We need our own servo motor for the people who build packaging and filling machines. Their axes start and stop all day, and the machines get hosed down. It has to bolt on where they already have an IEC FF100 face: 80 mm j6 pilot, four 7 mm holes on a 100 mm circle, M6 screws with plain washers from the motor side. The shaft end is plain, 16 mm k6, reaching 40 mm out from the mounting face, with an M5 centre hole. Their cables have M23 quick-lock plugs, 9-pole for power and 17-pole for feedback, and their drives read Hiperface. Cables must be able to leave forward, sideways or backward. Position has to survive a power cut, over many turns.

The numbers: 460 V, 5000 rpm, 1.8 kW, 4.18 N m at stall and 11.1 N m peak, rated on a 305 mm square, 12 mm thick aluminium plate in 40 °C air. Rotor inertia stays under 0.00015 kg m². The shaft takes a 45 kg belt pull at the middle of its end, at full speed, for 20,000 hours, and a 500 N end push either way when someone fits a coupling. IP66 with the cables on. Keep the body within 100 mm wide without the connectors, 145 mm high over the connectors, 220 mm long behind the mounting face with the connectors at any angle (cable plugs not counted), and 5.2 kg. A service shop must be able to change the position sensor without pulling the rotor.

We'd sell 12,000 a year at a middle price: cost matters, but a motor that dies on a line costs us the customer. We're a motor works with our own machining and winding. That volume pays for dedicated tools, but we're short of skilled hands, so no hand winding and no fitting parts to each other at the bench.

**Design reasoning**

## What the numbers ask for

- 1.8 kW at 5000 rpm (524 rad/s) is 3.4 N m, so the 4.18 N m at stall sizes the magnetics.
- A 45 kg belt pull is 440 N, acting 20 mm ahead of the mounting face.
- The inertia limit rules out a fat rotor, and the length limit rules out a long one.
- All the heat leaves through the skin and the flange. An outside fan would not survive the hosing.

## How long and how fat the rotor is

I choose a direct-drive permanent-magnet motor. Torque grows with radius² × length, inertia with radius⁴ × length. At equal torque, a shorter rotor therefore has more inertia. Magnets come in 25 mm rows on 25.4 mm hubs.

| Rows | Bare inertia, kg m² | Length behind face, connectors turned back | Result |
|---|---|---|---|
| 2 | 0.000125 × 1.5 = 0.00019 | shorter | misses inertia |
| **3** | **about 0.000125** | **196 mm** | **chosen** |
| 4, same diameter | higher | 196.3 + 25.4 = 222 mm | misses length |

The stack is 76 mm long with a 39 mm bore. The rotor is 38 mm over its sleeve, which leaves a 0.5 mm air gap. Stall torque then needs 4.18 / (2π × 0.019² × 0.076) = 24 kPa of shear, reasonable for a closed motor cooled through its flange.

## Winding without hands

Twelve teeth carry one coil each, wound in place by needle. A 2.2 mm lane between finished coils lets a 1.8 mm needle pass. Separate teeth would take more copper, but they need joining and rounding afterwards, so I keep one-piece sheets.

Each phase has 4 × 53 = 212 turns. With an estimated 0.64 mWb per tooth and 4% lost to skew, the back-EMF between lines at 5000 rpm (333 Hz) is 4.44 × 333 × 212 × 0.00064 × 0.96 × √3 = 334 V, well below 460 V. Stall takes about 4.3 A, or 4.3 / 0.442 = 9.7 A/mm² in 0.75 mm wire. That is dense, so a 150 °C thermostat sits on a coil.

Twelve slots and eight poles cog every 15°. The three magnet rows are turned 5° from row to row to cancel most of it.

## Keeping the encoder cool

At 1.8 kW I estimate 80 W lost in copper, 57 W in iron and 12 W in friction. Housing and plate shed about 2.3 W/K, so the housing reaches 40 + 149 / 2.3 = 105 °C. Encoders of this kind are good for 115 °C; the order has yet to ask for it. Sheet 0.5 mm thick would add about 40 W, or 17 K, and cook it. The laminations are therefore 0.35 mm M270-35A.

The stack is shrunk into an aluminium housing with 0.15 mm interference. From 20 to 105 °C the aluminium outgrows the steel by 80 × 11e-6 × 85 = 0.075 mm, so half the grip remains. A cast-iron housing of the same 0.23 litre would bring the motor to about 5.6 kg and miss the mass limit.

## Bearings under a belt

The bearing centres are 119.5 mm apart and the belt pulls 36 mm ahead of the front one. The front bearing carries 440 × (1 + 36 / 119.5) = 573 N, the rear one 133 N.

| Front bearing | Rating | Life at 5000 rpm |
|---|---|---|
| 6003, 17 mm bore | 6 kN | about 3,800 h |
| **6205, 25 mm bore** | **14 kN** | **about 48,000 h** |

The front bearing locates the shaft. Its inner ring sits between a collar and a circlip, its outer ring between a land in the end bell and a screwed clamp plate, so end push either way stops in the bell. The rear 6202 floats, because the housing outgrows the shaft by about 0.1 mm between bearings when hot. A wave spring loads it with 60 N.

Bending is worst where the 17 mm seal journal meets the bearing seat: 440 × 25.4 / 482 = 23 MPa. Peak torque adds at most 11,100 / 760 = 15 MPa of shear, in a 15.7 mm relief. With a notch factor of 3 on both, √(69² + 3 × 45²) = 104 MPa, against a fatigue strength of about 250 MPa for C45.

## Holding magnets at speed

Each 6.6 g magnet pulls outward with 0.0066 × 0.017 × 524² = 31 N. Glue alone would have to be trusted for life. A pressed stainless sleeve with a 0.33 mm wall bears on each magnet with over 800 N when hot. Cold, it is stretched to 0.06 / 37.4 × 193,000 = 310 MPa, too much for soft 304, so the tube must be ordered hard-drawn. A 6 × 4 × 70 key backs the hubs' press fit.

## Where the cables leave

Behind the stack the housing has only 22 mm of free length, full of end windings, and a connector foot is 28 mm square. The connectors therefore stand on the rear end bell, above the encoder. Each swivels 205°, from forward through outward to backward.

Three 1 mm² phase leads run from a plug on the connection board. The earth lead has its own M4 screw. Eight encoder wires and two thermostat wires go to the feedback connector. A grommet and cable tie at each foot stop the swivel's twist from reaching the plugs. Each connector's leads are made up on the bench, and their plugs and ring terminal drop through 17 mm holes.

## Pieces and how they are made

| Piece | Material | Process | What that asks of the shape |
|---|---|---|---|
| Front end bell | A356 | gravity die-cast, turned | pockets and ribs inside the pilot; draft |
| Housing | 6063-T6 | extruded, sawn, bored | one section throughout |
| Rear end bell | A380 | die-cast, turned, milled | 3.5 mm web, walls of about 4 mm, posts, draft |
| Encoder cover | A380 | die-cast | screw holes cast in |
| Cover gasket | FKM | die-cut | flat |
| Bearing clamp | S355, 2 mm | stamped | flat |
| Laminations, 213 | M270-35A | stamped | notch for alignment |
| End insulators, 2 | PPS-GF40 | injection moulded | cored crowns |
| Slot liners and wedges, 12 each | PPSU | extruded, cut | constant section |
| Connection board | FR4 | etched, routed | uneven peg holes, one way on |
| Shaft | C45 | turned, milled, seal track hardened, ground | steps down toward both ends |
| Rotor hubs, 3 | sintered steel | pressed, bore ground | end rows share one part |
| Balance rings, 2 | 6061-T6 | turned | plain ring |
| Sleeve | 304 | cut from tube, honed | plain tube |

Bearings, shaft seal, O-rings, circlips, spring, magnets, encoder and connectors are bought.

## Keeping water out

An FKM lip seal runs on the hardened 17 mm journal. O-rings seal both housing joints and both connector feet. The cover gasket is squeezed from 1.5 to 1.2 mm and passes inside the cover screws. The four rear housing screws start inside the encoder chamber and end outside the O-ring, so each gets a bonded washer. The outside screws are only blackened; against rust they must become stainless.

## Assembly and service

1. Wind the stator, solder its board, impregnate it and drop it into the hot housing from the rear.
2. Clamp the front bearing in its bell, press in the finished rotor, then fit the circlip and seal from the front.
3. Slide this unit through the stator. The 35 mm rear bearing passes the 39 mm bore.
4. Add the rear bell, connectors, encoder and cover.

To change the encoder, take off the cover, unplug it, undo two tether screws and slacken the centre screw. A screw in the encoder's M10 × 1 thread then pulls its cone free. The new one must be aligned to the winding.

## Check against the brief

| Target | Verdict |
|---|---|
| FF100 face, shaft end, M23 cables, Hiperface | sizes met: pilot 80.00 mm (j6: 79.993 to 80.012), shaft 16.006 mm (k6: 16.001 to 16.012); a centred M6 washer clears the housing by only 0.06 mm, which paint uses up, so the housing's lobes and its flat top and bottom must be narrowed and the fit on painted parts tested |
| 460 V, 5000 rpm | to be tested; back-EMF estimated at 334 V |
| 4.18 N m stall | to be tested; estimate 4.3 N m hot, a thin margin, so the flux is to be computed before tooling |
| 11.1 N m peak, starts and stops all day | to be tested; the rms torque of the buyer's cycle sets the heat, and that cycle is still to be asked for |
| 1.8 kW on the plate at 40 °C | to be tested; estimate 105 °C housing, 130 °C winding |
| Inertia under 0.00015 kg m² | met, about 0.000135: 0.000125 bare, plus 0.00001 for bearing rings and encoder shaft |
| 45 kg for 20,000 h | fatigue life met, 48,000 h; life of the grease and the seal lip to be tested |
| 500 N end push | to be tested; 125 N per clamp screw, on a plate that tightening has already bent, and whose stress must first be calculated |
| IP66 | to be tested, with plugs on |
| 100 mm wide without connectors | met, 89.4 mm; a connector turned sideways reaches 62 mm from the axis |
| 145 mm high | met, 130.6 mm |
| 220 mm long | met, 196 mm at the worst connector angle |
| 5.2 kg | met, 4.6 kg |
| Cable directions | met, 205° each |
| Position kept without power | met, by the multi-turn absolute encoder |
| Sensor change with rotor in place | met |
| No hand winding or bench fitting | winding met, by needle; fitting not shown: the sleeve's 0.06 mm press rests on hub, glue and magnet tolerances, still to be added up |
| Middle price | not costed; needs part and tool prices at 12,000 a year |

Two weak spots remain. The encoder has only about 10 K in hand, before its own 0.7 W and the shaft's heat, which have to be worked out. The single thermostat watches one coil, so at standstill another phase can run hotter than the one it feels; the other two phases each need a thermostat in series.

design.py (build123d, millimetres) builds the pieces and their assembly, and ends with product, the parts list, where each made piece names the folder of its shop programs. Its other words: bodies: what moves as one, the first standing still; joins: how the copies of a body hold; joints: a tree, each at 0 in the pose drawn; holds_by: the pair that keeps a setting, or hand, or load; flexible: thin and springy; stops: copies that meet at the end of a range; cables: drawn only; order: each copy with the way it comes from, and how far; show: about six seconds of the product at work; stands: false if it is held, hung or bolted down; mounted: what a wall, door or bench holds; in_place: wound, tied or threaded where it sits; yearly: how many are made in a year; spec: the ratings, loads, sizes and flows of such a product; drives: what moves each axis; tools: tool points with their payload. Part 1 of 2:

FILE: design.py
"""AC servo motor with a 100 mm flange: 460 V, 5000 rpm, 4.18 N m at stall, 12 slots, 8 poles, multi-turn encoder.

Pieces on the motor's axis are built with z toward the rear and y up; a station (..._AT) lies that far behind the flange face.
The parts of a receptacle are built with z up and the mouth toward -y.
"""
from math import copysign, cos, radians, sin, tan

from build123d import *


# Fits, on the diameter, and edges
PRESS = 0.02
BEARING_PRESS = 0.01
END_K6 = 0.006
RING_PRESS = 0.05
SEAL_PRESS = 0.1  # ISO 6194-1, metal case
SLEEVE_PRESS = 0.06  # 0.04 of it is left when the rotor is hot
SHRINK_FIT = 0.15  # the housing goes on at 180 C; half of this is left when the motor is hot
SLIP = 0.06
BEARING_PLAY = 0.02
GLUE_LINE = 0.05
LEAD_IN = 0.5
CAST_STOCK = 0.7
OUTER_DRAFT, CHAMBER_DRAFT, INNER_DRAFT, BOSS_DRAFT = 1, 1.7, 2, 3
CAST_R = 1

# Front end bell; flange and pilot to IEC 60072 FF100
FLANGE, FLANGE_T, FLANGE_CORNER, FLANGE_R = 89.4, 9.9, 4, 4
AXIS_HEIGHT = FLANGE / 2
BOLT_CIRCLE, BOLT_HOLE = 100, 7
PILOT_D, PILOT_BORE, PILOT_H = 80, 72, 2.7
NOSE_D, NOSE_RIB_D = 52.4, 56
RIB_W, RIB_AT = 19, 0.8
PAD_D, PAD_H, PAD_CIRCLE, PAD_SPREAD = 5, 0.4, 64.5, 9
BOSS_D, BOSS_AT = 60, 5.5
POCKET_FLOOR_AT = 17
NOTCH_R, NOTCH_DEPTH, NOTCH_SLANT, NOTCH_BLEND = 4.5, 5.6, 40, 2.2
FRONT_WALL_END, LAND_D = 20, 44  # the land stops the seal on one side and the bearing on the other
RIB_CORE_W, RIB_CORE_AT = 13.5, 7
FRONT_REGISTER, REAR_REGISTER = 79, 81
O_CORD, O_GROOVE_W, O_GROOVE_DEPTH, O_LAND = 1.5, 2, 1.15, 2

# Housing and the screws that tie the end bells to it
HOUSING_L, HOUSING_W, HOUSING_D, SIDE_FLATS = 125, 88.8, 89, 86.8
CORNER_D = 87.2  # an ISO 7089 M6 washer lies flat round each mounting hole
LOBE_EDGE, LOBE_R = 29.3, 3
FLUTE_EDGE, FLUTE_R = 18.3, 1.5
TIE_X, TIE_Y, TIE_HOLE = 23.2, 40.6, 4.5
UPPER_TIE, LOWER_TIE, TIE_L, TIE_THREAD = (24.4, 36.8), (25.6, -36), 16, 13
BONDED_SEAL_D, BONDED_SEAL_T = 7, 1
HOUSING_END = FLANGE_T + HOUSING_L

# Rear end bell
BELL_L, BELL_D = 33, 88
BLOCK_W, BLOCK_TOP = 70, 45.3
LUG_R, SCREW_PAD_R, SCREW_PAD_H = 7.9, 4.2, 1.2
EAR_X, EAR_Y, EAR_R = 40.2, 13.8, 4.3
BLOCK_EAR_X, BLOCK_EAR_Y = 30.8, 30.5
BELL_WALL, BELL_ROOF, WEB_T, SPIGOT_L = 4, 3.8, 3.5, 5
ROOF_W, ROOF_RIB_R, ROOF_RIB_H, HAUNCH_H, HAUNCH_SLANT = 54.4, 2.7, 4, 9.5, 28
REAR_BOSS_D, REAR_BOSS_BORE, REAR_BOSS_FLOOR = 43, 27, 2.5
WINDOW_R, WINDOW_W, WINDOW_FROM, WINDOW_ARC = 30.4, 11.4, 62, 43
POST_D, POST_H, POST_R = 8, 12, 31
ENCODER_TURN, EARTH_TURN = -20, 15
WIRE_HOLE, WIRE_HOLE_DEPTH, SEAT_D, SEAT_DEPTH = 17, 9, 20, 2  # the plugs on the receptacles' leads pass through
COVER_THREAD, POST_THREAD, FOOT_THREAD, FOOT_DRILL = 8, 8, 5.4, 6.2
SCREW_PAD_AT = HOUSING_END + WEB_T + SCREW_PAD_H

# Encoder cover
BODY_L = 179
COVER_T, COVER_INSET, DOME_D, DOME_WALL, LIP_H, LIP_PLAY = 4, 0.7, 62, 2, 2.6, 0.4
LIPS = [(-10, 20), (170, 20), (209, 12), (319, 12)]  # start and length in degrees
GASKET_T, GASKET_GAP, HEEL_R, HEEL_OUT, HEEL_PLAY = 1.5, 1.2, 3.9, 3.9, 0.3
COVER_AT = HOUSING_END + BELL_L + GASKET_GAP

# Bearings (bore, inner ring, outside, width), retaining rings (groove, groove's width, thickness), spring and seal
FRONT_BEARING, FRONT_BEARING_AT = (25, 33.6, 52, 15), 8.5  # 6205
REAR_BEARING, REAR_BEARING_AT = (15, 21.4, 35, 11), 130  # 6202
CLAMP_D, CLAMP_BORE, CLAMP_T, CLAMP_EAR_R = 62, 46, 2, 5
CLAMP_CIRCLE, CLAMP_HOLE, CLAMP_BOSS_D, CLAMP_THREAD = 58.5, 3.4, 6, 7
CLAMP_NIP = 0.15  # the outer ring stands this proud of its boss, so the plate bears on the narrowest one
SHAFT_RING = (23.9, 1.3, 1.2)  # DIN 471 25 x 1.2
WAVE_D, WAVE_BORE, WAVE_T, WAVE_ROOM, WAVE_PRELOAD = 34.5, 28, 0.4, 2, 0.3  # 3 high when free, so it presses with 60 N; drawn 0.3 into the bearing
SEAL_D, SEAL_W, SEAL_AT, SEAL_CASE_T = 47, 7, -2.6, 0.9
SEAL_FACE, SEAL_LIP, SEAL_LIP_D, GARTER_D = 4.8, 2.8, 21, 1.2
FRONT_BEARING_END = FRONT_BEARING_AT + FRONT_BEARING[3]
REAR_BEARING_END = REAR_BEARING_AT + REAR_BEARING[3]
BOSS_END = FRONT_BEARING_END - CLAMP_NIP
SEAL_END = SEAL_AT + SEAL_W

# Stator
TEETH, STACK_L, STACK_AT = 12, 76, 37
SHEET_T, SHEET_COAT = 0.35, 0.003  # an insulating coat lies on each side
STATOR_D, STATOR_BORE = 80, 39
TOOTH_W, SLOT_FROM, SLOT_TO, SLOT_MOUTH, SLOT_R = 5.2, 21, 35.6, 2.4, 0.5
INDEX_W, INDEX_R, DOWEL_D, DOWEL_L, DOWEL_AT = 3.1, 38.2, 3, 6, 108  # the notch that lines up the sheets, and its dowel in the housing
LINER_T, LINER_R, LINER_LIP = 0.5, 0.3, 1.75
LINER_OUT = 3  # past each end of the stack; every path from wire to iron is at least this long
WEDGE_STEM, WEDGE_OUT, WEDGE_PLAY = 1.5, 6, 0.05
INSULATOR_D, INSULATOR_WALL, CROWN_T, CHEEK_T, CHEEK_H = 78, 1.5, 0.8, 1.3, 6
INNER_CHEEK_W, INNER_CHEEK_H, OUTER_CHEEK_W = 4.5, 3.5, 12
STANDOFF_D, STANDOFF_H, STANDOFF_R, PEG_D, PEG_H = 3, 11.5, 37.3, 1.6, 2.2
STANDOFF_TURNS = (68, 188, 292)  # uneven, so that the board goes on one way only
TURNS, WIRE_D, WIRE_TIP = 53, 0.75, 0.5  # 0.82 over the enamel: 65% of a coil's side, which has room for 62 turns in layers
COIL_FROM, COIL_TO, NEEDLE_LANE = 22.8, 35.1, 2.2  # the lane between two finished coils lets a winding needle of 1.8 pass
BOARD_D, BOARD_BORE, BOARD_T, PEG_HOLE = 78.5, 39, 1.6, 1.8
START_PAD_R, END_PAD_R, COIL_HOLE = 34.6, 21.5, 1
THERMOSTAT, THERMOSTAT_R, THERMOSTAT_TURN, THERMOSTAT_OFFSET, CAP_T = (5, 10, 2.4), 28, 120, 1.5, 0.5
TOOTH_PITCH = 360 / TEETH
SHEETS = int(STACK_L / (SHEET_T + 2 * SHEET_COAT))
SHEET_PITCH = (STACK_L - SHEET_T) / (SHEETS - 1)
STACK_END = STACK_AT + STACK_L
STACK_MIDDLE = STACK_AT + STACK_L / 2
BOARD_AT = STACK_END + STANDOFF_H
INSULATOR_T = LINER_OUT + CROWN_T
WOUND_W, WOUND_L = TOOTH_W + 2 * LINER_T, STACK_L + 2 * INSULATOR_T

# The stator's two connectors stand on its board and reach through the rear end bell's window; plugs are (radial, across, keyed corner)
PHASE_PLUG, HEADER_R, HEADER_TURN = (5.2, 14.4, 1.5), 31, 75
HEADER_PITCH, HEADER_PIN_D, HEADER_TAIL, LEAD_HOLE = 5, 1.2, 0.8, 1.5
SENSE_PLUG, SENSE_R, SENSE_TURN = (5.4, 3, 0.8), 29.5, 105
SENSE_PITCH, SENSE_LEAD_D, SENSE_RIM = 2, 1.2, 0.8
SHROUD_H, SHROUD_FLOOR, SHROUD_WALL, MATE_PLAY, MATE_L = 13, 6, 0.8, 0.1, 14
BOARD_TOP = BOARD_AT + BOARD_T

# Rotor
POLES, HUBS, HUB_L, HUB_AF, HUB_BORE = 8, 3, 25.4, 30, 20
HUB_RIB_H, MAGNET_PLAY = 0.8, 0.1
SKEW = 5  # from row to row, a third of the cogging period of 12 slots and 8 poles
MAGNET_W, MAGNET_L, MAGNET_D, MAGNET_EDGE = 10.4, 25, 37.4, 0.25
SLEEVE_D, SLEEVE_L = 38, 81
SLEEVE_BORE = MAGNET_D - SLEEVE_PRESS
BALANCE_T, HUBS_PLAY = 3, 0.3
ROTOR_RING = (19, 1.3, 1.2)  # DIN 471 20 x 1.2
BALANCE_BORE = HUB_BORE + PRESS - RING_PRESS
KEY_W, KEY_H, KEY_L, KEY_SEAT, KEYWAY_TO = 6, 4, 70, 2.5, 11.6  # DIN 6885-3 A 6 x 4 x 70, the low form
KEYSEAT_L = KEY_L + 0.2
HUBS_AT = STACK_MIDDLE - HUBS * HUB_L / 2
HUBS_END = HUBS_AT + HUBS * HUB_L

# Shaft; its end to IEC 60072, 16 k6 and 40 from the flange face, with a DIN 332 D M5 centre hole
SHAFT_D, SHAFT_OUT, SHAFT_CHAMFER = 16, 40, 0.8
JOURNAL_D, RAMP_L = 17, 0.8
SHOULDER_D, SHOULDER_AT, RELIEF_D, RELIEF_W = 16.6, -3.7, 15.7, 1  # a hub stops here, 1 ahead of the pilot and the seal's nose
CENTRE_THREAD, CENTRE_DEPTH, CENTRE_SINK = 5, 12.5, 6.4
SEAT_AT, COLLAR_D, NECK_D, SHAFT_END = 5.4, 30, 19, 142
CONE_D, CONE_TAPER, CONE_DEPTH, DRAW_THREAD_DEPTH = 9.25, 0.1, 10, 21  # the encoder's 1:10 cone
COLLAR_END = HUBS_AT - BALANCE_T
ROTOR_RING_AT = HUBS_END + BALANCE_T + HUBS_PLAY
NECK_AT = ROTOR_RING_AT + ROTOR_RING[1] + 3

# Encoder
ENCODER_D, ENCODER_L, ENCODER_SHAFT_D, ENCODER_SCREW_AT, ENCODER_SCREW_L = 50, 27, 14, 163, 40
FORCING_D, FORCING_L = 10, 11  # M10 x 1: a screw run in here onto the slackened encoder screw pulls the cone
TETHER_T, TETHER_W, TETHER_R, TETHER_BORE = 0.3, 9, 20, 24
LEAF_W, LEAF_SLOT_L, LEAF_SLOT_W = 1, 28, 3
TETHER_PAD_D, TETHER_GAP = 4.6, 1
PLUG, PLUG_SUNK, PLUG_AT, PLUG_TURN, PLUG_PITCH = (8, 12, 4), 4, 160, 125, 1.25
ENCODER_AT = HOUSING_END + POST_H
BARB_H, BARB_L, BARB_W = 0.3, 1.6, 2
TAG_T, TAG_D, TAG_L, TAG_BARREL, WASHER_T = 0.8, 8, 11, 3.4, 0.5

# Receptacles, M23 x 1 with SpeedTec flats; both stand square on their pad and swivel about upright axes
SOCKET_X, SOCKET_AT = 19.5, 153.5
POWER_HEADING, FEEDBACK_HEADING = -25, 198
SWIVEL = 205
FOOT, FOOT_T, FOOT_H, FOOT_SCREWS, NECK_H, SWIVEL_D = 28, 3.4, 9.5, 22.6, 12, 24
FOOT_SEAL_BORE = 22
ELBOW_D, ELBOW_H, ELBOW_BACK, ELBOW_FRONT, RISER_D = 26, 26, 13.2, 24.5, 25
RIDGE_W, RIDGE_H, LID_W, LID_D, LID_SCREW_Y = 8, 14.6, 16, 24, 10
LID_SUNK, LID_PROUD, LID_CROWN = 0.8, 0.15, 1.1
ARROW_Y, ARROW, ARROW_LINE, SCALLOP_Y, SCALLOP_L, SCALLOP_DEPTH = -17, 2, 0.6, -9, 7, 0.7
POWER_KEYS = [(-55, 4), (120, 1.4), (150, 1.4)]  # angle and width; they meet a wrongly turned plug before the pins do
FEEDBACK_KEYS = [(90, 3), (200, 1.4), (310, 1.4)]
REACH, THREAD_D, THREAD_FROM, THREAD_TURNS, MOUTH_D, MOUTH_BORE = 41.5, 23, 3.5, 8, 21.2, 19.6
PASSAGE_D, INSERT_BACK, INSERT_FACE, PIN_TAIL, PIN_TIP = 16, 16, 29, 13, 39
SIGNAL_PIN_R = 6.5
STOP_R, STOP_D, STOP_H = 10, 2, 1.5
LEAD_D, SIGNAL_D, BUNDLE_D = 2, 0.8, 5
GROMMET_WALL, GROMMET_SQUEEZE, GROMMET_L, GROMMET_NECK_D, GROMMET_NECK_H = 1, 0.2, 4, 6.6, 4.2
CABLE_TIE_W, CABLE_TIE_T = 2.5, 1


def polar(r, angle):
    return r * cos(radians(angle)), r * sin(radians(angle))


def lean(depth, angle):
    return depth * tan(radians(angle))


TIE_SCREWS = [(TIE_X, TIE_Y), (-TIE_Y, TIE_X), (-TIE_X, -TIE_Y), (TIE_Y, -TIE_X)]
QUADRANTS = [(1, 1), (-1, 1), (-1, -1), (1, -1)]
REAR_TIE_SCREWS = [(side * x, y) for x, y in (UPPER_TIE, LOWER_TIE) for side in (1, -1)]
COVER_SCREWS = [(0, -EAR_X), *((i * EAR_X, k * EAR_Y) for i, k in QUADRANTS), *((i * BLOCK_EAR_X, BLOCK_EAR_Y) for i in (1, -1))]
HEELS = [(0, -EAR_X - HEEL_OUT), *((x + copysign(HEEL_OUT, x), y) for x, y in COVER_SCREWS[1:])]
BOLT_HOLES = [polar(BOLT_CIRCLE / 2, 45 + 90 * k) for k in range(4)]
ENCODER_POSTS = [polar(POST_R, ENCODER_TURN + 180 * k) for k in range(2)]
EARTH_POST = polar(POST_R, EARTH_TURN)
SOCKETS = [(side * SOCKET_X, SOCKET_AT - HOUSING_END) for side in (1, -1)]
FOOT_HOLES = [(i * FOOT_SCREWS / 2, k * FOOT_SCREWS / 2) for i, k in QUADRANTS]
CLAMP_SCREWS = [polar(CLAMP_CIRCLE / 2, 45 + 90 * k) for k in range(4)]
PEGS = [polar(STANDOFF_R, turn) for turn in STANDOFF_TURNS]
HEADER, SENSE = Location(polar(HEADER_R, HEADER_TURN), HEADER_TURN), Location(polar(SENSE_R, SENSE_TURN), SENSE_TURN)
HEADER_PINS = [(0, side * HEADER_PITCH) for side in (1, -1, 0)]  # U, W, V
SENSE_PINS = [(side * SENSE_PITCH / 2, 0) for side in (1, -1)]
POWER_PINS = [polar(6, 60 * k) for k in range(4)]
SPARE_CAVITIES = [(0, 0), *(polar(6, 225 + 30 * k) for k in range(4))]
SIGNAL_PINS = [*(polar(SIGNAL_PIN_R, 90 + 360 / 11 * k) for k in range(11)), *(polar(3.3, 90 + 72 * k) for k in range(5)), (0, 0)]
ON_BASE = (Align.CENTER, Align.CENTER, Align.MIN)


def corners(sketch):
    """The vertices at which an outline kinks."""
    def kinks(vertex):
        spot = Vector(vertex)
        a, b = [edge % end for edge in sketch.edges() for end in (0, 1) if (edge @ end - spot).length < 1e-5]
        return abs(a.dot(b)) < 0.999
    return [vertex for vertex in sketch.vertices() if kinks(vertex)]


def section(*points):
    """Half a section to revolve about z, from (diameter, z) or (diameter, z, corner radius)."""
    with BuildSketch(Plane.XZ) as half:
        with BuildLine():
            Polyline([(p[0] / 2, p[1]) for p in points], close=True)
        make_face()
        for d, z, radius in (p for p in points if len(p) == 3):
            fillet(half.vertices().sort_by_distance((d / 2, z, 0))[0], radius)
    return half.sketch


def band(inside, outside, z0, z1):
    return section((inside, z0), (outside, z0), (outside, z1), (inside, z1))


def bore(points):
    return section((0, points[0][1]), *points, (0, points[-1][1]))


def cored(mouth, floor, angle, radius=CAST_R):
    """The room that a drafted core leaves, from the face at its mouth to a rounded floor at that z."""
    start = mouth.center().Z
    inward = Vector(0, 0, floor - start).normalized()
    with BuildPart() as room:
        extrude(mouth, abs(floor - start), dir=inward)
        draft(room.faces().sort_by(Axis.Z)[1:-1], Plane((0, 0, start), z_dir=inward), angle)
        fillet(room.edges().group_by(Axis((0, 0, 0), inward))[-1], radius)
    return room.part


# ---------------------------------------------------------------- front end bell

FRONT_SPIGOT, FRONT_SEAT = FRONT_REGISTER - SLIP, FRONT_BEARING[2] + BEARING_PLAY / 2
FRONT_GROOVE_AT = FLANGE_T + O_LAND
PILOT_PROFILE = [(PILOT_D - 2 * LEAD_IN, -PILOT_H), (PILOT_D, LEAD_IN - PILOT_H), (PILOT_D, 0)]
FRONT_SPIGOT_PROFILE = [(FRONT_SPIGOT - 2 * LEAD_IN, FRONT_WALL_END), (FRONT_SPIGOT, FRONT_WALL_END - 2 * LEAD_IN), (FRONT_SPIGOT, FLANGE_T)]
FRONT_BORE_PROFILE = [(FRONT_SEAT + 2 * LEAD_IN, BOSS_END), (FRONT_SEAT, BOSS_END - LEAD_IN), (FRONT_SEAT, FRONT_BEARING_AT),
                      (LAND_D, FRONT_BEARING_AT), (LAND_D, SEAL_END)]
SEAL_BORE_PROFILE = [(SEAL_D + 0.6, -PILOT_H), (SEAL_D, 0.3 - PILOT_H), (SEAL_D, SEAL_END), (LAND_D, SEAL_END)]
SWING = 2 * FLANGE


def front_bell_casting():
    face, back, nose = -CAST_STOCK, FLANGE_T + CAST_STOCK, -PILOT_H - CAST_STOCK
    pilot, spigot = PILOT_D + 2 * CAST_STOCK, FRONT_REGISTER + 2 * CAST_STOCK
    with BuildPart() as casting:
        with BuildSketch(Plane.XY.offset(back)) as flange:
            Rectangle(FLANGE, FLANGE)
            chamfer(flange.vertices(), FLANGE_CORNER)
            fillet(flange.vertices(), FLANGE_R)
        extrude(amount=face - back, taper=OUTER_DRAFT)
        # Pilot ring, seal nose, spigot and bearing boss
        revolve(section((0, nose), (pilot - 0.3, nose), (pilot, face), (spigot + 0.2, back), (spigot - 0.4, FRONT_WALL_END),
                        (BOSS_D, FRONT_WALL_END, CAST_R), (BOSS_D - 0.6, BOSS_END + CAST_STOCK), (0, BOSS_END + CAST_STOCK)), Axis.Z)
        revolve(section((NOSE_RIB_D - 0.4, nose), (PILOT_BORE + 0.4, nose), (PILOT_BORE - 0.1, RIB_AT, 0.8), (NOSE_RIB_D + 0.3, RIB_AT, CAST_R)),
                Axis.Z, mode=Mode.SUBTRACT)
        # Four pockets between the diagonal ribs
        with BuildSketch(Plane.XY.offset(nose), mode=Mode.PRIVATE) as pockets:
            Circle(PILOT_BORE / 2)
            Circle(NOSE_D / 2, mode=Mode.SUBTRACT)
            for turn in (45, -45):
                Rectangle(SWING, RIB_W, rotation=turn, mode=Mode.SUBTRACT)
            fillet(corners(pockets), 2 * CAST_R)
        pocket = cored(pockets.sketch.faces().sort_by(Axis.Y)[-1], POCKET_FLOOR_AT, INNER_DRAFT)
        with PolarLocations(0, 4):
            add(pocket, mode=Mode.SUBTRACT)
        revolve(section((0, BOSS_AT), (BOSS_D, BOSS_AT, CAST_R), (BOSS_D + 0.8, POCKET_FLOOR_AT + 1), (0, POCKET_FLOOR_AT + 1)), Axis.Z)
        # The ribs carry bosses for the clamp's screws and are cored from behind
        with BuildSketch(Plane.XY.offset(FRONT_WALL_END)):
            with Locations(CLAMP_SCREWS):
                Circle(CLAMP_BOSS_D / 2)
        extrude(amount=BOSS_END + CAST_STOCK - FRONT_WALL_END, taper=BOSS_DRAFT)
        with BuildSketch(Plane.XY.offset(FRONT_WALL_END), mode=Mode.PRIVATE) as hollows:
            for turn in (45, -45):
                Rectangle(SWING, RIB_CORE_W, rotation=turn)
            Circle(PILOT_BORE / 2, mode=Mode.INTERSECT)
            Circle(BOSS_D / 2 + 1.2 * CAST_R, mode=Mode.SUBTRACT)
            with Locations(CLAMP_SCREWS):
                Circle(CLAMP_BOSS_D / 2 + 0.2, mode=Mode.SUBTRACT)
            fillet(corners(hollows), 1.8 * CAST_R)
        hollow = cored(hollows.sketch.faces()[0], RIB_CORE_AT, INNER_DRAFT)
        with PolarLocations(0, 4):
            add(hollow, mode=Mode.SUBTRACT)
        # Ejector pads
        with BuildSketch(Plane.XY.offset(RIB_AT)):
            for side in (1, -1):
                with PolarLocations(PAD_CIRCLE / 2, 4, 45 + side * PAD_SPREAD):
                    Circle(PAD_D / 2)
        extrude(amount=-PAD_H, taper=10)
        # Notches for the end bell screws' heads, with one square and one slanted flank
        with BuildSketch(Plane.XY.offset(face), mode=Mode.PRIVATE) as mouth:
            with BuildLine():
                bend = CenterArc((TIE_X, TIE_Y), NOTCH_R, 0, NOTCH_SLANT - 180)
                edge = FLANGE / 2 + 3
                rise = edge - (bend @ 1).Y
                flank = Line(bend @ 0, (TIE_X + NOTCH_R, FLANGE / 2 - NOTCH_BLEND))
                blend = JernArc(flank @ 1, (0, 1), NOTCH_BLEND, -60)
                run_out = PolarLine(blend @ 1, 4, direction=blend % 1)
                Polyline(run_out @ 1, ((run_out @ 1).X, edge), bend @ 1 + (-lean(rise, NOTCH_SLANT), rise), bend @ 1)
            make_face()
        notch = cored(mouth.sketch.face(), NOTCH_DEPTH, BOSS_DRAFT, CAST_R / 2)
        with PolarLocations(0, 4):
            add(notch, mode=Mode.SUBTRACT)
        # Cored bore and bolt holes
        seal, land, seat = (size - 3 * CAST_STOCK for size in (SEAL_D, LAND_D, FRONT_BEARING[2]))
        revolve(bore([(seal + 0.6, nose), (seal, SEAL_END - CAST_STOCK, 0.8), (land + 0.4, SEAL_END - CAST_STOCK), (land - 0.1, FRONT_BEARING_AT + CAST_STOCK),
                      (seat - 0.4, FRONT_BEARING_AT + CAST_STOCK, 0.8), (seat + 0.7, BOSS_END + CAST_STOCK)]), Axis.Z, mode=Mode.SUBTRACT)
        with BuildSketch(Plane.XY.offset(face)):
            with Locations(BOLT_HOLES):
                Circle(BOLT_HOLE / 2 - CAST_STOCK)
        extrude(amount=back - face, taper=BOSS_DRAFT, mode=Mode.SUBTRACT)
    return casting.part


def make_front_bell():
    casting = front_bell_casting()
    with BuildPart() as bell:
        add(casting)
        revolve(section((0, -PILOT_H), *PILOT_PROFILE, (SWING, 0), (SWING, -2 * PILOT_H), (0, -2 * PILOT_H)), Axis.Z, mode=Mode.SUBTRACT)
        revolve(section(*FRONT_SPIGOT_PROFILE, (SWING, FLANGE_T), (SWING, FRONT_WALL_END)), Axis.Z, mode=Mode.SUBTRACT)
        split(bisect_by=Plane.XY.offset(BOSS_END), keep=Keep.BOTTOM)
        revolve(bore(FRONT_BORE_PROFILE), Axis.Z, mode=Mode.SUBTRACT)
        revolve(bore(SEAL_BORE_PROFILE), Axis.Z, mode=Mode.SUBTRACT)
        revolve(band(FRONT_REGISTER - 2 * O_GROOVE_DEPTH, SWING, FRONT_GROOVE_AT, FRONT_GROOVE_AT + O_GROOVE_W), Axis.Z, mode=Mode.SUBTRACT)
        with Locations(BOLT_HOLES):
            Hole(BOLT_HOLE / 2)
        with Locations(TIE_SCREWS):
            Hole(TIE_HOLE / 2)
        with Locations([(x, y, BOSS_END) for x, y in CLAMP_SCREWS]):
            Hole(1.5, CLAMP_THREAD)
    return bell.part


def make_bearing_clamp():
    """It presses the front bearing's outer ring onto the land, so that thrust either way ends in the end bell."""
    with BuildPart() as clamp:
        with BuildSketch() as outline:
            Circle(CLAMP_D / 2)
            with Locations(CLAMP_SCREWS):
                Circle(CLAMP_EAR_R)
            fillet(corners(outline), CLAMP_T)
            Circle(CLAMP_BORE / 2, mode=Mode.SUBTRACT)
            with Locations(CLAMP_SCREWS):
                Circle(CLAMP_HOLE / 2, mode=Mode.SUBTRACT)
        extrude(amount=CLAMP_T)
    return clamp.part


# ---------------------------------------------------------------- housing

HOUSING_BORE_PROFILE = [(REAR_REGISTER + 2 * LEAD_IN, HOUSING_L), (REAR_REGISTER, HOUSING_L - 2 * LEAD_IN), (REAR_REGISTER, HOUSING_L - 2 * SPIGOT_L),
                        (STATOR_D, HOUSING_L - 2 * SPIGOT_L - 2), (STATOR_D, STACK_AT - FLANGE_T), (FRONT_REGISTER, STACK_AT - FLANGE_T),
                        (FRONT_REGISTER, 2 * LEAD_IN), (FRONT_REGISTER + 2 * LEAD_IN, 0)]


def housing_profile():
    """The extrusion: a tube with hollowed corners, a flat top and bottom, and on each side a flat band between two lobes."""
    half, flank = HOUSING_W / 2, 8
    with BuildSketch() as profile:
        Circle(HOUSING_D / 2)
        Rectangle(HOUSING_D, 2 * LOBE_EDGE, mode=Mode.INTERSECT)
        Circle(CORNER_D / 2)
        Rectangle(SIDE_FLATS, HOUSING_W, mode=Mode.INTERSECT)
        Polygon((half, FLUTE_EDGE), (half, LOBE_EDGE), (LOBE_EDGE, LOBE_EDGE), (half - flank, FLUTE_EDGE - flank), align=None)
        mirror(about=Plane.XZ)
        mirror(about=Plane.YZ)
        Rectangle(2 * LOBE_EDGE, HOUSING_W)
        fillet([v for v in corners(profile) if abs(v.Y) > FLUTE_EDGE + 1], LOBE_R)
        fillet(corners(profile), FLUTE_R)
    return profile.sketch


def make_housing():
    with BuildPart() as housing:
        extrude(housing_profile(), HOUSING_L, dir=(0, 0, 1))
        revolve(bore(HOUSING_BORE_PROFILE), Axis.Z, mode=Mode.SUBTRACT)
        with Locations(TIE_SCREWS):
            Cylinder(2, TIE_THREAD, align=ON_BASE, mode=Mode.SUBTRACT)
        with Locations([(x, y, HOUSING_L - TIE_THREAD) for x, y in REAR_TIE_SCREWS]):
            Cylinder(2, TIE_THREAD, align=ON_BASE, mode=Mode.SUBTRACT)
        # The stator's dowel sits in the underside
        with Locations(Plane((0, -HOUSING_W / 2, DOWEL_AT - FLANGE_T), z_dir=(0, -1, 0))):
            CounterSinkHole((DOWEL_D - PRESS) / 2, DOWEL_D / 2 + 0.3, DOWEL_L, 90)
    return housing.part


# ---------------------------------------------------------------- rear end bell, gasket and cover

REAR_SPIGOT, REAR_SEAT = REAR_REGISTER - SLIP, REAR_BEARING[2] + BEARING_PLAY
REAR_GROOVE_AT = -O_LAND - O_GROOVE_W + 0.8
SPRING_SEAT = REAR_BEARING_END + WAVE_ROOM - HOUSING_END
REAR_SPIGOT_PROFILE = [(REAR_SPIGOT - 2 * LEAD_IN, -SPIGOT_L), (REAR_SPIGOT, 2 * LEAD_IN - SPIGOT_L), (REAR_SPIGOT, 0)]
REAR_BORE_PROFILE = [(REAR_SEAT + 2 * LEAD_IN, -SPIGOT_L), (REAR_SEAT, 2 * LEAD_IN - SPIGOT_L), (REAR_SEAT, SPRING_SEAT),
                     (REAR_BOSS_BORE, SPRING_SEAT), (REAR_BOSS_BORE, SPRING_SEAT + REAR_BOSS_FLOOR)]


def bell_outline(top=BLOCK_TOP, inset=0):
    """A round body with the connector block on top, two lugs below and ears for the cover's screws."""
    with BuildSketch() as outline:
        Circle(BELL_D / 2 - inset)
        Rectangle(BLOCK_W - 2 * inset, top - inset, align=(Align.CENTER, Align.MIN))
        with Locations(COVER_SCREWS[:5]):
            Circle(EAR_R - inset)
        with Locations(REAR_TIE_SCREWS[2:]):
            Circle(LUG_R - inset)
        fillet(corners(outline), 1.2 * CAST_R + inset)
    return outline.sketch


def chamber_outline():
    """The mouth of the encoder chamber; two haunches and two ribs under the roof keep the receptacles' screw holes blind."""
    roof = BLOCK_TOP - BELL_ROOF
    with BuildSketch() as outline:
        Polygon((0, 0), (ROOF_W / 2 + lean(HAUNCH_H, HAUNCH_SLANT), roof - HAUNCH_H), (ROOF_W / 2, roof), (0, roof), align=None)
        mirror(about=Plane.YZ)
        Circle(BELL_D / 2 - BELL_WALL)
        with Locations([(i * (SOCKET_X - FOOT_SCREWS / 2), roof - ROOF_RIB_H + ROOF_RIB_R) for i in (1, -1)]):
            Circle(ROOF_RIB_R, mode=Mode.SUBTRACT)
        with Locations(REAR_TIE_SCREWS[2:]):
            Circle(SCREW_PAD_R + 0.5)
        with Locations(COVER_SCREWS):
            Circle(EAR_R - 0.6, mode=Mode.SUBTRACT)
        fillet(corners(outline), 2.2 * CAST_R)
    return outline.sketch


def rear_bell_casting():
    face, nose, rim = -CAST_STOCK, -SPIGOT_L - CAST_STOCK, BELL_L + CAST_STOCK
    spigot, inside = REAR_REGISTER + 2 * CAST_STOCK, REAR_REGISTER - 2 * WEB_T
    boss_end = SPRING_SEAT + REAR_BOSS_FLOOR
    with BuildPart() as casting:
        extrude(Plane.XY.offset(face) * bell_outline(BLOCK_TOP + 0.9), rim - face, taper=OUTER_DRAFT)
        add(cored(Plane.XY.offset(rim) * chamber_outline().face(), WEB_T, CHAMBER_DRAFT), mode=Mode.SUBTRACT)
        # Spigot, bearing boss and the posts for encoder and earth
        revolve(section((inside + 0.6, nose), (spigot - 0.3, nose), (spigot + 0.1, face), (spigot, 0), (inside - 3, 0), (inside - 3, face),
                        (inside, face, CAST_R)), Axis.Z)
        revolve(bore([(REAR_BOSS_D - 0.6, nose), (REAR_BOSS_D, face, CAST_R), (REAR_BOSS_D + 4, face), (REAR_BOSS_D + 4, WEB_T),
                      (REAR_BOSS_D, WEB_T, CAST_R), (REAR_BOSS_D - 0.8, boss_end, 2 * CAST_R)]), Axis.Z)
        post = revolve(bore([(POST_D + 4, WEB_T - 1), (POST_D + 4, WEB_T), (POST_D + 0.9, WEB_T, CAST_R), (POST_D - 0.1, POST_H + CAST_STOCK)]),
                       Axis.Z, mode=Mode.PRIVATE)
        with Locations(*ENCODER_POSTS, EARTH_POST):
            add(post)
        with BuildSketch(Plane.XY.offset(WEB_T)):
            with Locations(REAR_TIE_SCREWS):
                Circle(SCREW_PAD_R + 1)
        extrude(amount=SCREW_PAD_H, taper=30)
        # Window for the stator's connectors and the cored bore
        with BuildSketch(Plane.XY.offset(WEB_T)):
            SlotArc(Edge.make_circle(WINDOW_R, start_angle=WINDOW_FROM, end_angle=WINDOW_FROM + WINDOW_ARC), WINDOW_W)
        extrude(amount=WEB_T - face, dir=(0, 0, -1), taper=BOSS_DRAFT, mode=Mode.SUBTRACT)
        seat, hole = REAR_BEARING[2] - 2 * CAST_STOCK, REAR_BOSS_BORE - 2 * CAST_STOCK
        revolve(bore([(seat + 0.6, nose), (seat - 0.5, SPRING_SEAT - CAST_STOCK, 0.8), (hole + 0.2, SPRING_SEAT - CAST_STOCK), (hole - 0.2, boss_end)]),
                Axis.Z, mode=Mode.SUBTRACT)
    return casting.part


def make_rear_bell():
    casting = rear_bell_casting()
    with BuildPart() as bell:
        add(casting)
        revolve(section((0, -SPIGOT_L), *REAR_SPIGOT_PROFILE, (SWING, 0), (SWING, -2 * SPIGOT_L), (0, -2 * SPIGOT_L)), Axis.Z, mode=Mode.SUBTRACT)
        revolve(bore(REAR_BORE_PROFILE), Axis.Z, mode=Mode.SUBTRACT)
        revolve(band(REAR_REGISTER - 2 * O_GROOVE_DEPTH, SWING, REAR_GROOVE_AT, REAR_GROOVE_AT + O_GROOVE_W), Axis.Z, mode=Mode.SUBTRACT)
        split(bisect_by=Plane.XY.offset(BELL_L), keep=Keep.BOTTOM)
        split(bisect_by=Plane.ZX.offset(BLOCK_TOP), keep=Keep.BOTTOM)
        with Locations(REAR_TIE_SCREWS):
            Hole(TIE_HOLE / 2)
        with Locations([(x, y, BELL_L) for x, y in COVER_SCREWS]):
            Hole(1.5, COVER_THREAD)
        with Locations([(x, y, POST_H) for x, y in (*ENCODER_POSTS, EARTH_POST)]):
            Cylinder(POST_D / 2 + 1, 2 * CAST_STOCK, align=ON_BASE, mode=Mode.SUBTRACT)
        with Locations([(x, y, POST_H) for x, y in ENCODER_POSTS]):
            Hole(1.5, POST_THREAD)
        with Locations((*EARTH_POST, POST_H)):
            Hole(2, POST_THREAD)
        # Seats of the M23 receptacles: pilot, wire hole and four blind M3 on a 22.6 square
        with Locations([Plane((x, BLOCK_TOP, z), x_dir=(1, 0, 0), z_dir=(0, 1, 0)) for x, z in SOCKETS]):
            CounterBoreHole(WIRE_HOLE / 2, SEAT_D / 2, SEAT_DEPTH, WIRE_HOLE_DEPTH)
            with Locations(FOOT_HOLES):
                Hole(1.5, FOOT_THREAD)
                Hole(1.25, FOOT_DRILL)
    return bell.part


def gasket_outline():
    outside, inside = bell_outline(inset=COVER_INSET), chamber_outline()
    with BuildSketch() as outline:
        add(outside)
        add(inside, mode=Mode.SUBTRACT)
        # It passes inside each screw and is cut away round the cover's heels
        with Locations(COVER_SCREWS):
            Circle(1.7, mode=Mode.SUBTRACT)
        with Locations(HEELS):
            Circle(HEEL_R + HEEL_PLAY, mode=Mode.SUBTRACT)
    return outline.sketch


def make_gasket():
    with BuildPart() as gasket:
        extrude(gasket_outline(), GASKET_T)
    return gasket.part


def make_cover():
    top = BODY_L - COVER_AT
    inside, lip = DOME_D - 2 * DOME_WALL, BELL_D - 2 * BELL_WALL - 2 * LIP_PLAY
    plate, heel_edge = bell_outline(inset=COVER_INSET), bell_outline(inset=COVER_INSET + 0.1)
    with BuildPart() as cover:
        extrude(plate, COVER_T, taper=BOSS_DRAFT)
        revolve(bore([(DOME_D + 6, 0), (DOME_D + 6, COVER_T), (DOME_D, COVER_T, 1.5 * CAST_R), (DOME_D - 2, top, 3 * CAST_R)]), Axis.Z)
        revolve(bore([(inside + 8, -1), (inside + 8, 0), (inside + 0.8, 0, 2 * CAST_R), (inside - 1.4, top - DOME_WALL, 1.5 * CAST_R)]), Axis.Z, mode=Mode.SUBTRACT)
        # Four lips guide it into the chamber and keep the gasket in place
        for turn, arc in LIPS:
            arc_section = section((lip, 0), (lip - 0.6, -LIP_H), (lip - 3.4, -LIP_H), (lip - 4, 0))
            revolve(arc_section.rotate(Axis.Z, turn), Axis.Z, arc)
        # A heel at each screw stands on the rim, and so sets the gasket's squeeze
        with BuildSketch():
            with Locations(HEELS):
                Circle(HEEL_R)
            with Locations(COVER_SCREWS):
                Circle(1.8, mode=Mode.SUBTRACT)
            add(heel_edge, mode=Mode.INTERSECT)
        extrude(amount=-GASKET_GAP)
        flanks = [face for face in cover.faces() if abs(face.center().Z + GASKET_GAP / 2) < 0.01]
        draft(flanks, Plane((0, 0, 0), z_dir=(0, 0, -1)), 2 * BOSS_DRAFT)
        with BuildSketch(Plane.XY.offset(COVER_T)):
            with Locations(COVER_SCREWS):
                Circle(2.05)
        extrude(amount=-COVER_T, taper=1.5 * BOSS_DRAFT, mode=Mode.SUBTRACT)
    return cover.part


# ---------------------------------------------------------------- stator

def slot_line(x, off=0):
    """The point, x along the tooth, that lies so far off the middle of the slot beside it."""
    return Vector(x, lean(x, TOOTH_PITCH / 2) - off / cos(radians(TOOTH_PITCH / 2)))


def other_side(points):
    """The same points on the next tooth, mirrored in the middle of the slot."""
    return [Vector(p.X, -p.Y).rotate(Axis.Z, TOOTH_PITCH) for p in reversed(points)]


def slot_corners(reach):
    """One slot, between the tooth on +x and the next, with its mouth drawn in to the radius reach."""
    side = [slot_line(reach, SLOT_MOUTH / 2), slot_line(SLOT_FROM, SLOT_MOUTH / 2), Vector(SLOT_FROM, TOOTH_W / 2), Vector(SLOT_TO, TOOTH_W / 2)]
    return [*side, slot_line(SLOT_TO), *other_side(side)]


def toothed_ring(outside, inside, notch):
    with BuildSketch() as slot:
        Polygon(*slot_corners(STATOR_BORE / 2 - 3), align=None)
        fillet(slot.vertices(), SLOT_R)
    with BuildSketch() as ring:
        Circle(outside / 2)
        Circle(inside / 2, mode=Mode.SUBTRACT)
        with PolarLocations(0, TEETH):
            add(slot.sketch, mode=Mode.SUBTRACT)
        with Locations((0, -INDEX_R)):
            RectangleRounded(notch, notch, 0.3, align=(Align.CENTER, Align.MAX), mode=Mode.SUBTRACT)
    return ring.sketch


def make_lamination():
    with BuildPart() as lamination:
        extrude(toothed_ring(STATOR_D + SHRINK_FIT, STATOR_BORE, INDEX_W), SHEET_T)
    return lamination.part


def make_insulator():
    heel = COIL_FROM - CHEEK_T
    with BuildSketch(Plane.YZ.offset(heel - 0.2)) as arch:
        with Locations((0, LINER_OUT)):
            Rectangle(WOUND_W, CROWN_T, align=(Align.CENTER, Align.MIN))
        fillet(arch.vertices().group_by(Axis.Y)[-1], CROWN_T - 0.1)
    with BuildPart() as insulator:
        extrude(toothed_ring(INSULATOR_D, STATOR_BORE + 0.6, INDEX_W + 0.2), LINER_OUT)
        # A rounded crown on each tooth covers the liners' ends and carries the wire round the corner
        crown = extrude(arch.sketch, SLOT_TO - heel + CHEEK_T / 2, mode=Mode.PRIVATE)
        with PolarLocations(0, TEETH):
            add(crown)
        with BuildSketch():
            with PolarLocations((COIL_FROM + SLOT_TO) / 2, TEETH):
                SlotOverall(SLOT_TO - COIL_FROM, TOOTH_W - 2 * INSULATOR_WALL)
        extrude(amount=INSULATOR_T - INSULATOR_WALL, taper=INNER_DRAFT, mode=Mode.SUBTRACT)
        # Cheeks keep each coil on its tooth, and out of the wedges' way
        for x, width, height in ((heel, INNER_CHEEK_W, INNER_CHEEK_H), (SLOT_TO + 0.1, OUTER_CHEEK_W, CHEEK_H)):
            with BuildSketch(Plane.XY.offset(LINER_OUT)):
                with PolarLocations(x + CHEEK_T / 2, TEETH):
                    RectangleRounded(CHEEK_T, width, 0.4)
            extrude(amount=height, taper=OUTER_DRAFT)
        # Standoffs with pegs for the connection board
        standoff = revolve(bore([(STANDOFF_D, LINER_OUT), (STANDOFF_D - 0.3, STANDOFF_H), (PEG_D, STANDOFF_H),
                                 (PEG_D - 0.1, STANDOFF_H + PEG_H - 0.4), (PEG_D - 0.6, STANDOFF_H + PEG_H)]), Axis.Z, mode=Mode.PRIVATE)
        with Locations(PEGS):
            add(standoff)
    return insulator.part


def make_liner():
    """An insulating channel that lies on the back of a slot, on both teeth and under their tips."""
    def face_of_wall(inset):
        side = [Vector(SLOT_FROM + inset, TOOTH_W / 2 + LINER_LIP), Vector(SLOT_FROM + inset, TOOTH_W / 2 + inset), Vector(SLOT_TO - inset, TOOTH_W / 2 + inset)]
        return [*side, slot_line(SLOT_TO - inset), *other_side(side)]
    outer, inner = face_of_wall(0), face_of_wall(LINER_T)
    with BuildPart() as liner:
        with BuildSketch():
            with BuildLine():
                FilletPolyline(outer, radius=LINER_R + LINER_T)
                FilletPolyline(inner, radius=LINER_R)
                Line(outer[0], inner[0])
                Line(outer[-1], inner[-1])
            make_face()
        extrude(amount=STACK_L / 2 + LINER_OUT, both=True)
    return liner.part


def make_wedge():
    """A tee that slides in after winding: its head shuts the slot behind the liner's lips, its stem parts the two phases."""
    front, back, edge = SLOT_FROM + LINER_T, COIL_FROM - WEDGE_PLAY, WOUND_W / 2 + WEDGE_PLAY
    side = [Vector(front, edge), Vector(back, edge), slot_line(back, WEDGE_STEM / 2), slot_line(COIL_TO - WEDGE_PLAY, WEDGE_STEM / 2)]
    with BuildPart() as wedge:
        with BuildSketch() as tee:
            Polygon(slot_line(front), *side, *other_side(side), align=None)
            fillet(tee.vertices(), LINER_R)
        extrude(amount=STACK_L / 2 + WEDGE_OUT, both=True)
    return wedge.part


def coil_build(x):
    """How thick the wire lies on the tooth, x from the axis."""
    return slot_line(x, NEEDLE_LANE / 2).Y - WOUND_W / 2


def make_coil():
    root, last_turn = WOUND_L / 2 + 1, COIL_FROM + 1
    tip, over_cheek = STACK_L / 2 + STANDOFF_H + BOARD_T + WIRE_TIP, STACK_L / 2 + LINER_OUT + INNER_CHEEK_H + 1.2
    with BuildPart() as coil:
        for x in (COIL_FROM, COIL_TO):
            with BuildSketch(Plane.YZ.offset(x)):
                RectangleRounded(WOUND_W + 2 * coil_build(x), WOUND_L + 2 * coil_build(x), coil_build(x))
        loft(ruled=True)
        Box(STATOR_D, WOUND_W, WOUND_L, mode=Mode.SUBTRACT)
        # The wire's start and its end rise to the board
        with Locations((START_PAD_R, 0, root)):
            Cylinder(WIRE_D / 2, tip - root, align=ON_BASE)
        with BuildLine(Plane.XZ) as end:
            FilletPolyline((last_turn, root), (last_turn, over_cheek), (END_PAD_R, over_cheek), (END_PAD_R, tip), radius=WIRE_D)
        with BuildSketch(Plane((last_turn, 0, root))):
            Circle(WIRE_D / 2)
        sweep(path=end.line)
    return coil.part


SENSE_BODY = [size + 2 * SHROUD_WALL for size in SENSE_PLUG[:2]]


def sense_window():
    """The board's cut-out for the thermostat socket."""
    with BuildSketch() as window:
        with Locations(SENSE):
            RectangleRounded(*(size + 2 * MATE_PLAY for size in SENSE_BODY), 0.5)
    return window.sketch


def make_board():
    window = sense_window()
    with BuildPart() as board:
        with BuildSketch():
            Circle(BOARD_D / 2)
            Circle(BOARD_BORE / 2, mode=Mode.SUBTRACT)
            for radius in (START_PAD_R, END_PAD_R):
                with PolarLocations(radius, TEETH):
                    Circle(COIL_HOLE / 2, mode=Mode.SUBTRACT)
            with Locations(HEADER), Locations(HEADER_PINS):
                Circle(LEAD_HOLE / 2, mode=Mode.SUBTRACT)
            with Locations(PEGS):
                Circle(PEG_HOLE / 2, mode=Mode.SUBTRACT)
            add(window, mode=Mode.SUBTRACT)
        extrude(amount=BOARD_T)
    return board.part


def make_thermostat():
    with BuildPart() as thermostat:
        with BuildSketch(Plane.XY.offset(CAP_T)):
            RectangleRounded(*THERMOSTAT[:2], 1)
        extrude(amount=THERMOSTAT[2])
    return thermostat.part


def make_thermostat_cap():
    """It shuts the switch off from the live coil all round; the leads leave toward -y."""
    width, length, height = (size + 2 * CAP_T for size in THERMOSTAT)
    switch = make_thermostat()
    with BuildPart() as cap:
        with BuildSketch():
            RectangleRounded(width, length, 1 + CAP_T)
        extrude(amount=height)
        add(switch, mode=Mode.SUBTRACT)
        with Locations(Plane.XZ.offset(length / 2)), Locations([(x, height / 2) for x, _ in SENSE_PINS]):
            Hole(SENSE_LEAD_D / 2, 2 * CAP_T)
    return cap.part


def keyed_outline(size, grow=0):
    """A plug's section; two cut corners let it go in one way only."""
    with BuildSketch() as outline:
        Rectangle(size[0] + 2 * grow, size[1] + 2 * grow)
        chamfer(outline.vertices().group_by(Axis.X)[-1], size[2] + grow / 2)
    return outline.sketch


def barbs(width, nose, way=1):
    """Two ramped catches on a body of that width, whose ramps start at z = nose and rise along way."""
    with BuildPart() as pair:
        with BuildSketch(Plane.YZ.offset(-BARB_W / 2 - 0.5)):
            Polygon((width / 2, nose), (width / 2 + BARB_H, nose + way * BARB_L), (width / 2, nose + way * (BARB_L + BARB_H)), align=None)
            mirror(about=Plane.YZ)
        extrude(amount=BARB_W, dir=(1, 0, 0))
    return pair.part


def plug_body(size, play=0):
    outline, catches = keyed_outline(size, play), barbs(size[1], SHROUD_FLOOR + 2)
    with BuildPart() as plug:
        extrude(Plane.XY.offset(SHROUD_FLOOR) * outline, MATE_L, dir=(0, 0, 1))
        chamfer(plug.edges().group_by(Axis.Z)[0], 0.3)
        add(catches)
    return plug.part


def make_plug(size, pins, hole):
    body = plug_body(size)
    with BuildPart() as plug:
        add(body)
        with Locations(pins):
            Hole(hole / 2)
    return plug.part


def make_phase_header():
    outline, room = keyed_outline(PHASE_PLUG, SHROUD_WALL), plug_body(PHASE_PLUG, MATE_PLAY / 2)
    with BuildPart() as header:
        extrude(outline, SHROUD_H, dir=(0, 0, 1))
        add(room, mode=Mode.SUBTRACT)
        with Locations(HEADER_PINS):
            Hole(HEADER_PIN_D / 2)
    return header.part


def make_header_pin():
    with BuildPart() as pin:
        revolve(bore([(HEADER_PIN_D, -BOARD_T - HEADER_TAIL), (HEADER_PIN_D, SHROUD_H - 1, 0.4)]), Axis.Z)
    return pin.part

def make_thermostat_socket():
    """It snaps up through the board and encloses its crimped contacts, which touch none of the board's copper."""
    room, catches = plug_body(SENSE_PLUG, MATE_PLAY / 2), barbs(SENSE_BODY[1] + MATE_PLAY, BARB_L + BARB_H - 0.1, -1)
    with BuildPart() as socket:
        with BuildSketch(Plane.XY.offset(-BOARD_T)):
            RectangleRounded(*(size + MATE_PLAY for size in SENSE_BODY), 0.5)
        extrude(amount=BOARD_T + SHROUD_H)
        with BuildSketch(Plane.XY.offset(-BOARD_T)):
            RectangleRounded(*(size + 2 * SENSE_RIM for size in SENSE_BODY), 1)
        extrude(amount=-SENSE_RIM)
        add(catches)
        add(room, mode=Mode.SUBTRACT)
        with Locations(SENSE_PINS):
            Hole(SENSE_LEAD_D / 2)
    return socket.part


# ---------------------------------------------------------------- rotor

def shaft_profile(stock=0):
    """(diameter, station) from the drive end to the encoder end; stock lies on the diameters that are ground."""
    end, journal = SHAFT_D + END_K6 + stock, JOURNAL_D + stock
    front, rear, seat = FRONT_BEARING[0] + BEARING_PRESS + stock, REAR_BEARING[0] + BEARING_PRESS + stock, HUB_BORE + PRESS + stock
    lead = LEAD_IN + stock / 2
    return [(SHAFT_D - 2 * SHAFT_CHAMFER, -SHAFT_OUT), (end, SHAFT_CHAMFER + stock / 2 - SHAFT_OUT), (end, SHOULDER_AT),
            (SHOULDER_D + stock, SHOULDER_AT), (journal, SHOULDER_AT + RAMP_L), (journal, SEAT_AT),
            (front - 2 * lead, SEAT_AT), (front, SEAT_AT + lead), (front, FRONT_BEARING_END), (COLLAR_D, FRONT_BEARING_END),
            (COLLAR_D, COLLAR_END), (seat, COLLAR_END), (seat, NECK_AT - 2 * lead), (NECK_D, NECK_AT), (NECK_D, REAR_BEARING_AT),
            (rear, REAR_BEARING_AT), (rear, SHAFT_END - lead), (rear - 2 * lead, SHAFT_END)]


CONE_PROFILE = [(CONE_D + 0.6, SHAFT_END), (CONE_D - 0.3 * CONE_TAPER, SHAFT_END - 0.3), (CONE_D - CONE_DEPTH * CONE_TAPER, SHAFT_END - CONE_DEPTH)]


def make_shaft():
    sink = (CENTRE_SINK - CENTRE_THREAD) / 2 / tan(radians(30))
    with BuildPart() as shaft:
        revolve(bore(shaft_profile()), Axis.Z)
        revolve(band(RELIEF_D, COLLAR_D, SHOULDER_AT - RELIEF_W, SHOULDER_AT), Axis.Z, mode=Mode.SUBTRACT)
        revolve(band(SHAFT_RING[0], COLLAR_D, FRONT_BEARING_AT - SHAFT_RING[1], FRONT_BEARING_AT), Axis.Z, mode=Mode.SUBTRACT)
        revolve(band(ROTOR_RING[0], COLLAR_D, ROTOR_RING_AT, ROTOR_RING_AT + ROTOR_RING[1]), Axis.Z, mode=Mode.SUBTRACT)
        revolve(bore([(CENTRE_SINK, -SHAFT_OUT), (CENTRE_THREAD, sink - SHAFT_OUT), (CENTRE_THREAD, CENTRE_DEPTH - SHAFT_OUT)]), Axis.Z, mode=Mode.SUBTRACT)
        revolve(bore([*CONE_PROFILE, (4, SHAFT_END - CONE_DEPTH), (4, SHAFT_END - DRAW_THREAD_DEPTH)]), Axis.Z, mode=Mode.SUBTRACT)
        with BuildSketch(Plane.YZ.offset(HUB_BORE / 2 - KEY_SEAT)):
            with Locations((0, STACK_MIDDLE)):
                SlotOverall(KEYSEAT_L, KEY_W, rotation=90)
        extrude(amount=KEY_W, mode=Mode.SUBTRACT)
    return shaft.part


def make_key():
    with BuildPart() as key:
        with BuildSketch(Plane.YZ):
            SlotOverall(KEY_L, KEY_W, rotation=90)
        extrude(amount=KEY_H)
    return key.part


def hub_blank(skew):
    """Eight flat seats between ribs, turned by skew from the keyway; the next row's ribs stop the magnets endwise."""
    with BuildPart() as hub:
        with BuildSketch() as outline:
            RegularPolygon(HUB_AF / 2 + HUB_RIB_H, POLES, major_radius=False, rotation=skew + 180 / POLES)
            with PolarLocations(HUB_AF / 2, POLES, skew):
                Rectangle(2 * HUB_RIB_H, MAGNET_W + MAGNET_PLAY, align=(Align.MIN, Align.CENTER), mode=Mode.SUBTRACT)
            fillet(outline.vertices(), MAGNET_EDGE)
            Circle(HUB_BORE / 2 - 0.15, mode=Mode.SUBTRACT)
            RectangleRounded(KEYWAY_TO, KEY_W + SLIP, 0.25, align=(Align.MIN, Align.CENTER), mode=Mode.SUBTRACT)
        extrude(amount=HUB_L)
        for end, way in ((0, 1), (HUB_L, -1)):
            revolve(bore([(HUB_BORE + 3 * LEAD_IN, end), (HUB_BORE + 0.2, end + way * LEAD_IN)]), Axis.Z, mode=Mode.SUBTRACT)
    return hub.part


def ground_hub(skew):
    blank = hub_blank(skew)
    with BuildPart() as hub:
        add(blank)
        Hole(HUB_BORE / 2)
    return hub.part


def make_hub():
    return ground_hub(0)


def make_skewed_hub():
    """It serves both end rows; the front one is turned over."""
    return ground_hub(SKEW)


def make_magnet():
    with BuildPart() as magnet:
        with BuildSketch() as loaf:
            with Locations((HUB_AF / 2 + GLUE_LINE, 0)):
                Rectangle(MAGNET_W, MAGNET_W, align=(Align.MIN, Align.CENTER))
            chamfer(loaf.vertices(), MAGNET_EDGE)
            Circle(MAGNET_D / 2, mode=Mode.INTERSECT)
        extrude(amount=MAGNET_L / 2, both=True)
    return magnet.part


def make_balance_ring():
    with BuildPart() as ring:
        revolve(section((BALANCE_BORE, 0), (MAGNET_D, 0), (MAGNET_D, BALANCE_T - 2 * LEAD_IN), (MAGNET_D - LEAD_IN, BALANCE_T),
                        (BALANCE_BORE + 2 * LEAD_IN, BALANCE_T), (BALANCE_BORE, BALANCE_T - LEAD_IN)), Axis.Z)
    return ring.part


def make_sleeve():
    """Pressed over rings and magnets, it bears on each magnet with some 800 N hot, against 30 N of its pull at 5000 rpm."""
    with BuildPart() as sleeve:
        revolve(band(SLEEVE_BORE, SLEEVE_D, -SLEEVE_L / 2, SLEEVE_L / 2), Axis.Z)
    return sleeve.part


# ---------------------------------------------------------------- standard parts

def make_earth_washer():
    with BuildPart() as washer:
        revolve(band(4.3, TAG_D, 0, WASHER_T), Axis.Z)
    return washer.part


def make_dowel():
    """ISO 2338."""
    with BuildPart() as dowel:
        revolve(bore([(DOWEL_D - 0.2, 0), (DOWEL_D, 0.4), (DOWEL_D, DOWEL_L - 0.4), (DOWEL_D - 0.2, DOWEL_L)]), Axis.Z)
    return dowel.part


def make_bonded_seal():
    with BuildPart() as seal:
        revolve(band(TIE_HOLE, BONDED_SEAL_D, 0, BONDED_SEAL_T), Axis.Z)
    return seal.part


def make_bearing(bore_d, middle, outside, width):
    def track(d):
        return [(d, width), (d, 0.7 * width), (d + 3, 0.6 * width), (d + 3, 0.4 * width), (d, 0.3 * width), (d, 0)]
    with BuildPart() as inner:
        revolve(section((bore_d, 0, 0.6), (bore_d, width, 0.6), *track(middle)), Axis.Z)
    with BuildPart() as outer:
        revolve(section((outside, 0, 0.6), (outside, width, 0.6), *track(middle + 0.06)), Axis.Z)
    return inner.part, outer.part


def make_retaining_ring(groove, free_edge, thickness):
    """An open ring with two eyes, from the groove's diameter to its free edge."""
    eye_r, gap = 2.2, 3
    with BuildPart() as ring:
        with BuildSketch():
            Circle(max(groove, free_edge) / 2)
            Circle(min(groove, free_edge) / 2, mode=Mode.SUBTRACT)
            eye_y = gap / 2 + eye_r - 0.3
            eyes = [(((free_edge / 2) ** 2 - eye_y ** 2) ** 0.5, side * eye_y) for side in (1, -1)]
            with Locations(eyes):
                Circle(eye_r)
                Circle(1, mode=Mode.SUBTRACT)
            Rectangle(groove, gap, align=(Align.MIN, Align.CENTER), mode=Mode.SUBTRACT)
        extrude(amount=thickness)
    return ring.part


def make_wave_spring():
    rise, steps = WAVE_ROOM + WAVE_PRELOAD - WAVE_T, 8
    with BuildPart() as spring:
        for wave in range(3):
            for k in range(steps + 1):
                with BuildSketch(Plane.XZ.rotated((0, 0, 120 * (wave + k / steps)))):
                    with Locations((WAVE_BORE / 2, rise * (1 - cos(radians(360 * k / steps))) / 2)):
                        Rectangle((WAVE_D - WAVE_BORE) / 2, WAVE_T, align=Align.MIN)
            loft()
    return spring.part


def make_o_ring(bore_d, cord):
    with BuildPart() as ring:
        Torus((bore_d + cord) / 2, cord / 2)
    return ring.part


def make_seal_case():
    inside, floor = SEAL_D - 2 * SEAL_CASE_T, SEAL_W - SEAL_CASE_T
    with BuildPart() as case:
        revolve(section((inside, 0), (SEAL_D + SEAL_PRESS, 0), (SEAL_D + SEAL_PRESS, SEAL_W, 0.8), (SEAL_LIP_D + 2, SEAL_W), (SEAL_LIP_D + 2, floor), (inside, floor)), Axis.Z)
    return case.part


def make_seal_lip():
    outside, floor = SEAL_D - 2 * SEAL_CASE_T, SEAL_W - SEAL_CASE_T
    with BuildPart() as lip:
        revolve(section((outside, 0.2), (outside, floor), (JOURNAL_D + 2, floor), (JOURNAL_D, SEAL_LIP + 1.2), (JOURNAL_D, SEAL_LIP + 0.6), (JOURNAL_D + 1, SEAL_LIP),
                        (SEAL_LIP_D, SEAL_LIP, 0.3), (SEAL_LIP_D, SEAL_FACE), (outside - 2, SEAL_FACE, 1), (outside - 1.4, 0.2)), Axis.Z)
        with Locations((0, 0, (SEAL_LIP + SEAL_FACE) / 2)):
            Torus((SEAL_LIP_D + 0.2) / 2, GARTER_D / 2, mode=Mode.SUBTRACT)
    return lip.part


def make_cap_screw(length):
    """ISO 4762 M4."""
    with BuildPart() as screw:
        revolve(bore([(3.1, -length), (4, 0.5 - length), (4, 0), (7, 0), (7, 3.6), (6.3, 4)]), Axis.Z)
        with BuildSketch(Plane.XY.offset(4)):
            RegularPolygon(1.5, 6, major_radius=False)
        extrude(amount=-2.2, mode=Mode.SUBTRACT)
    return screw.part
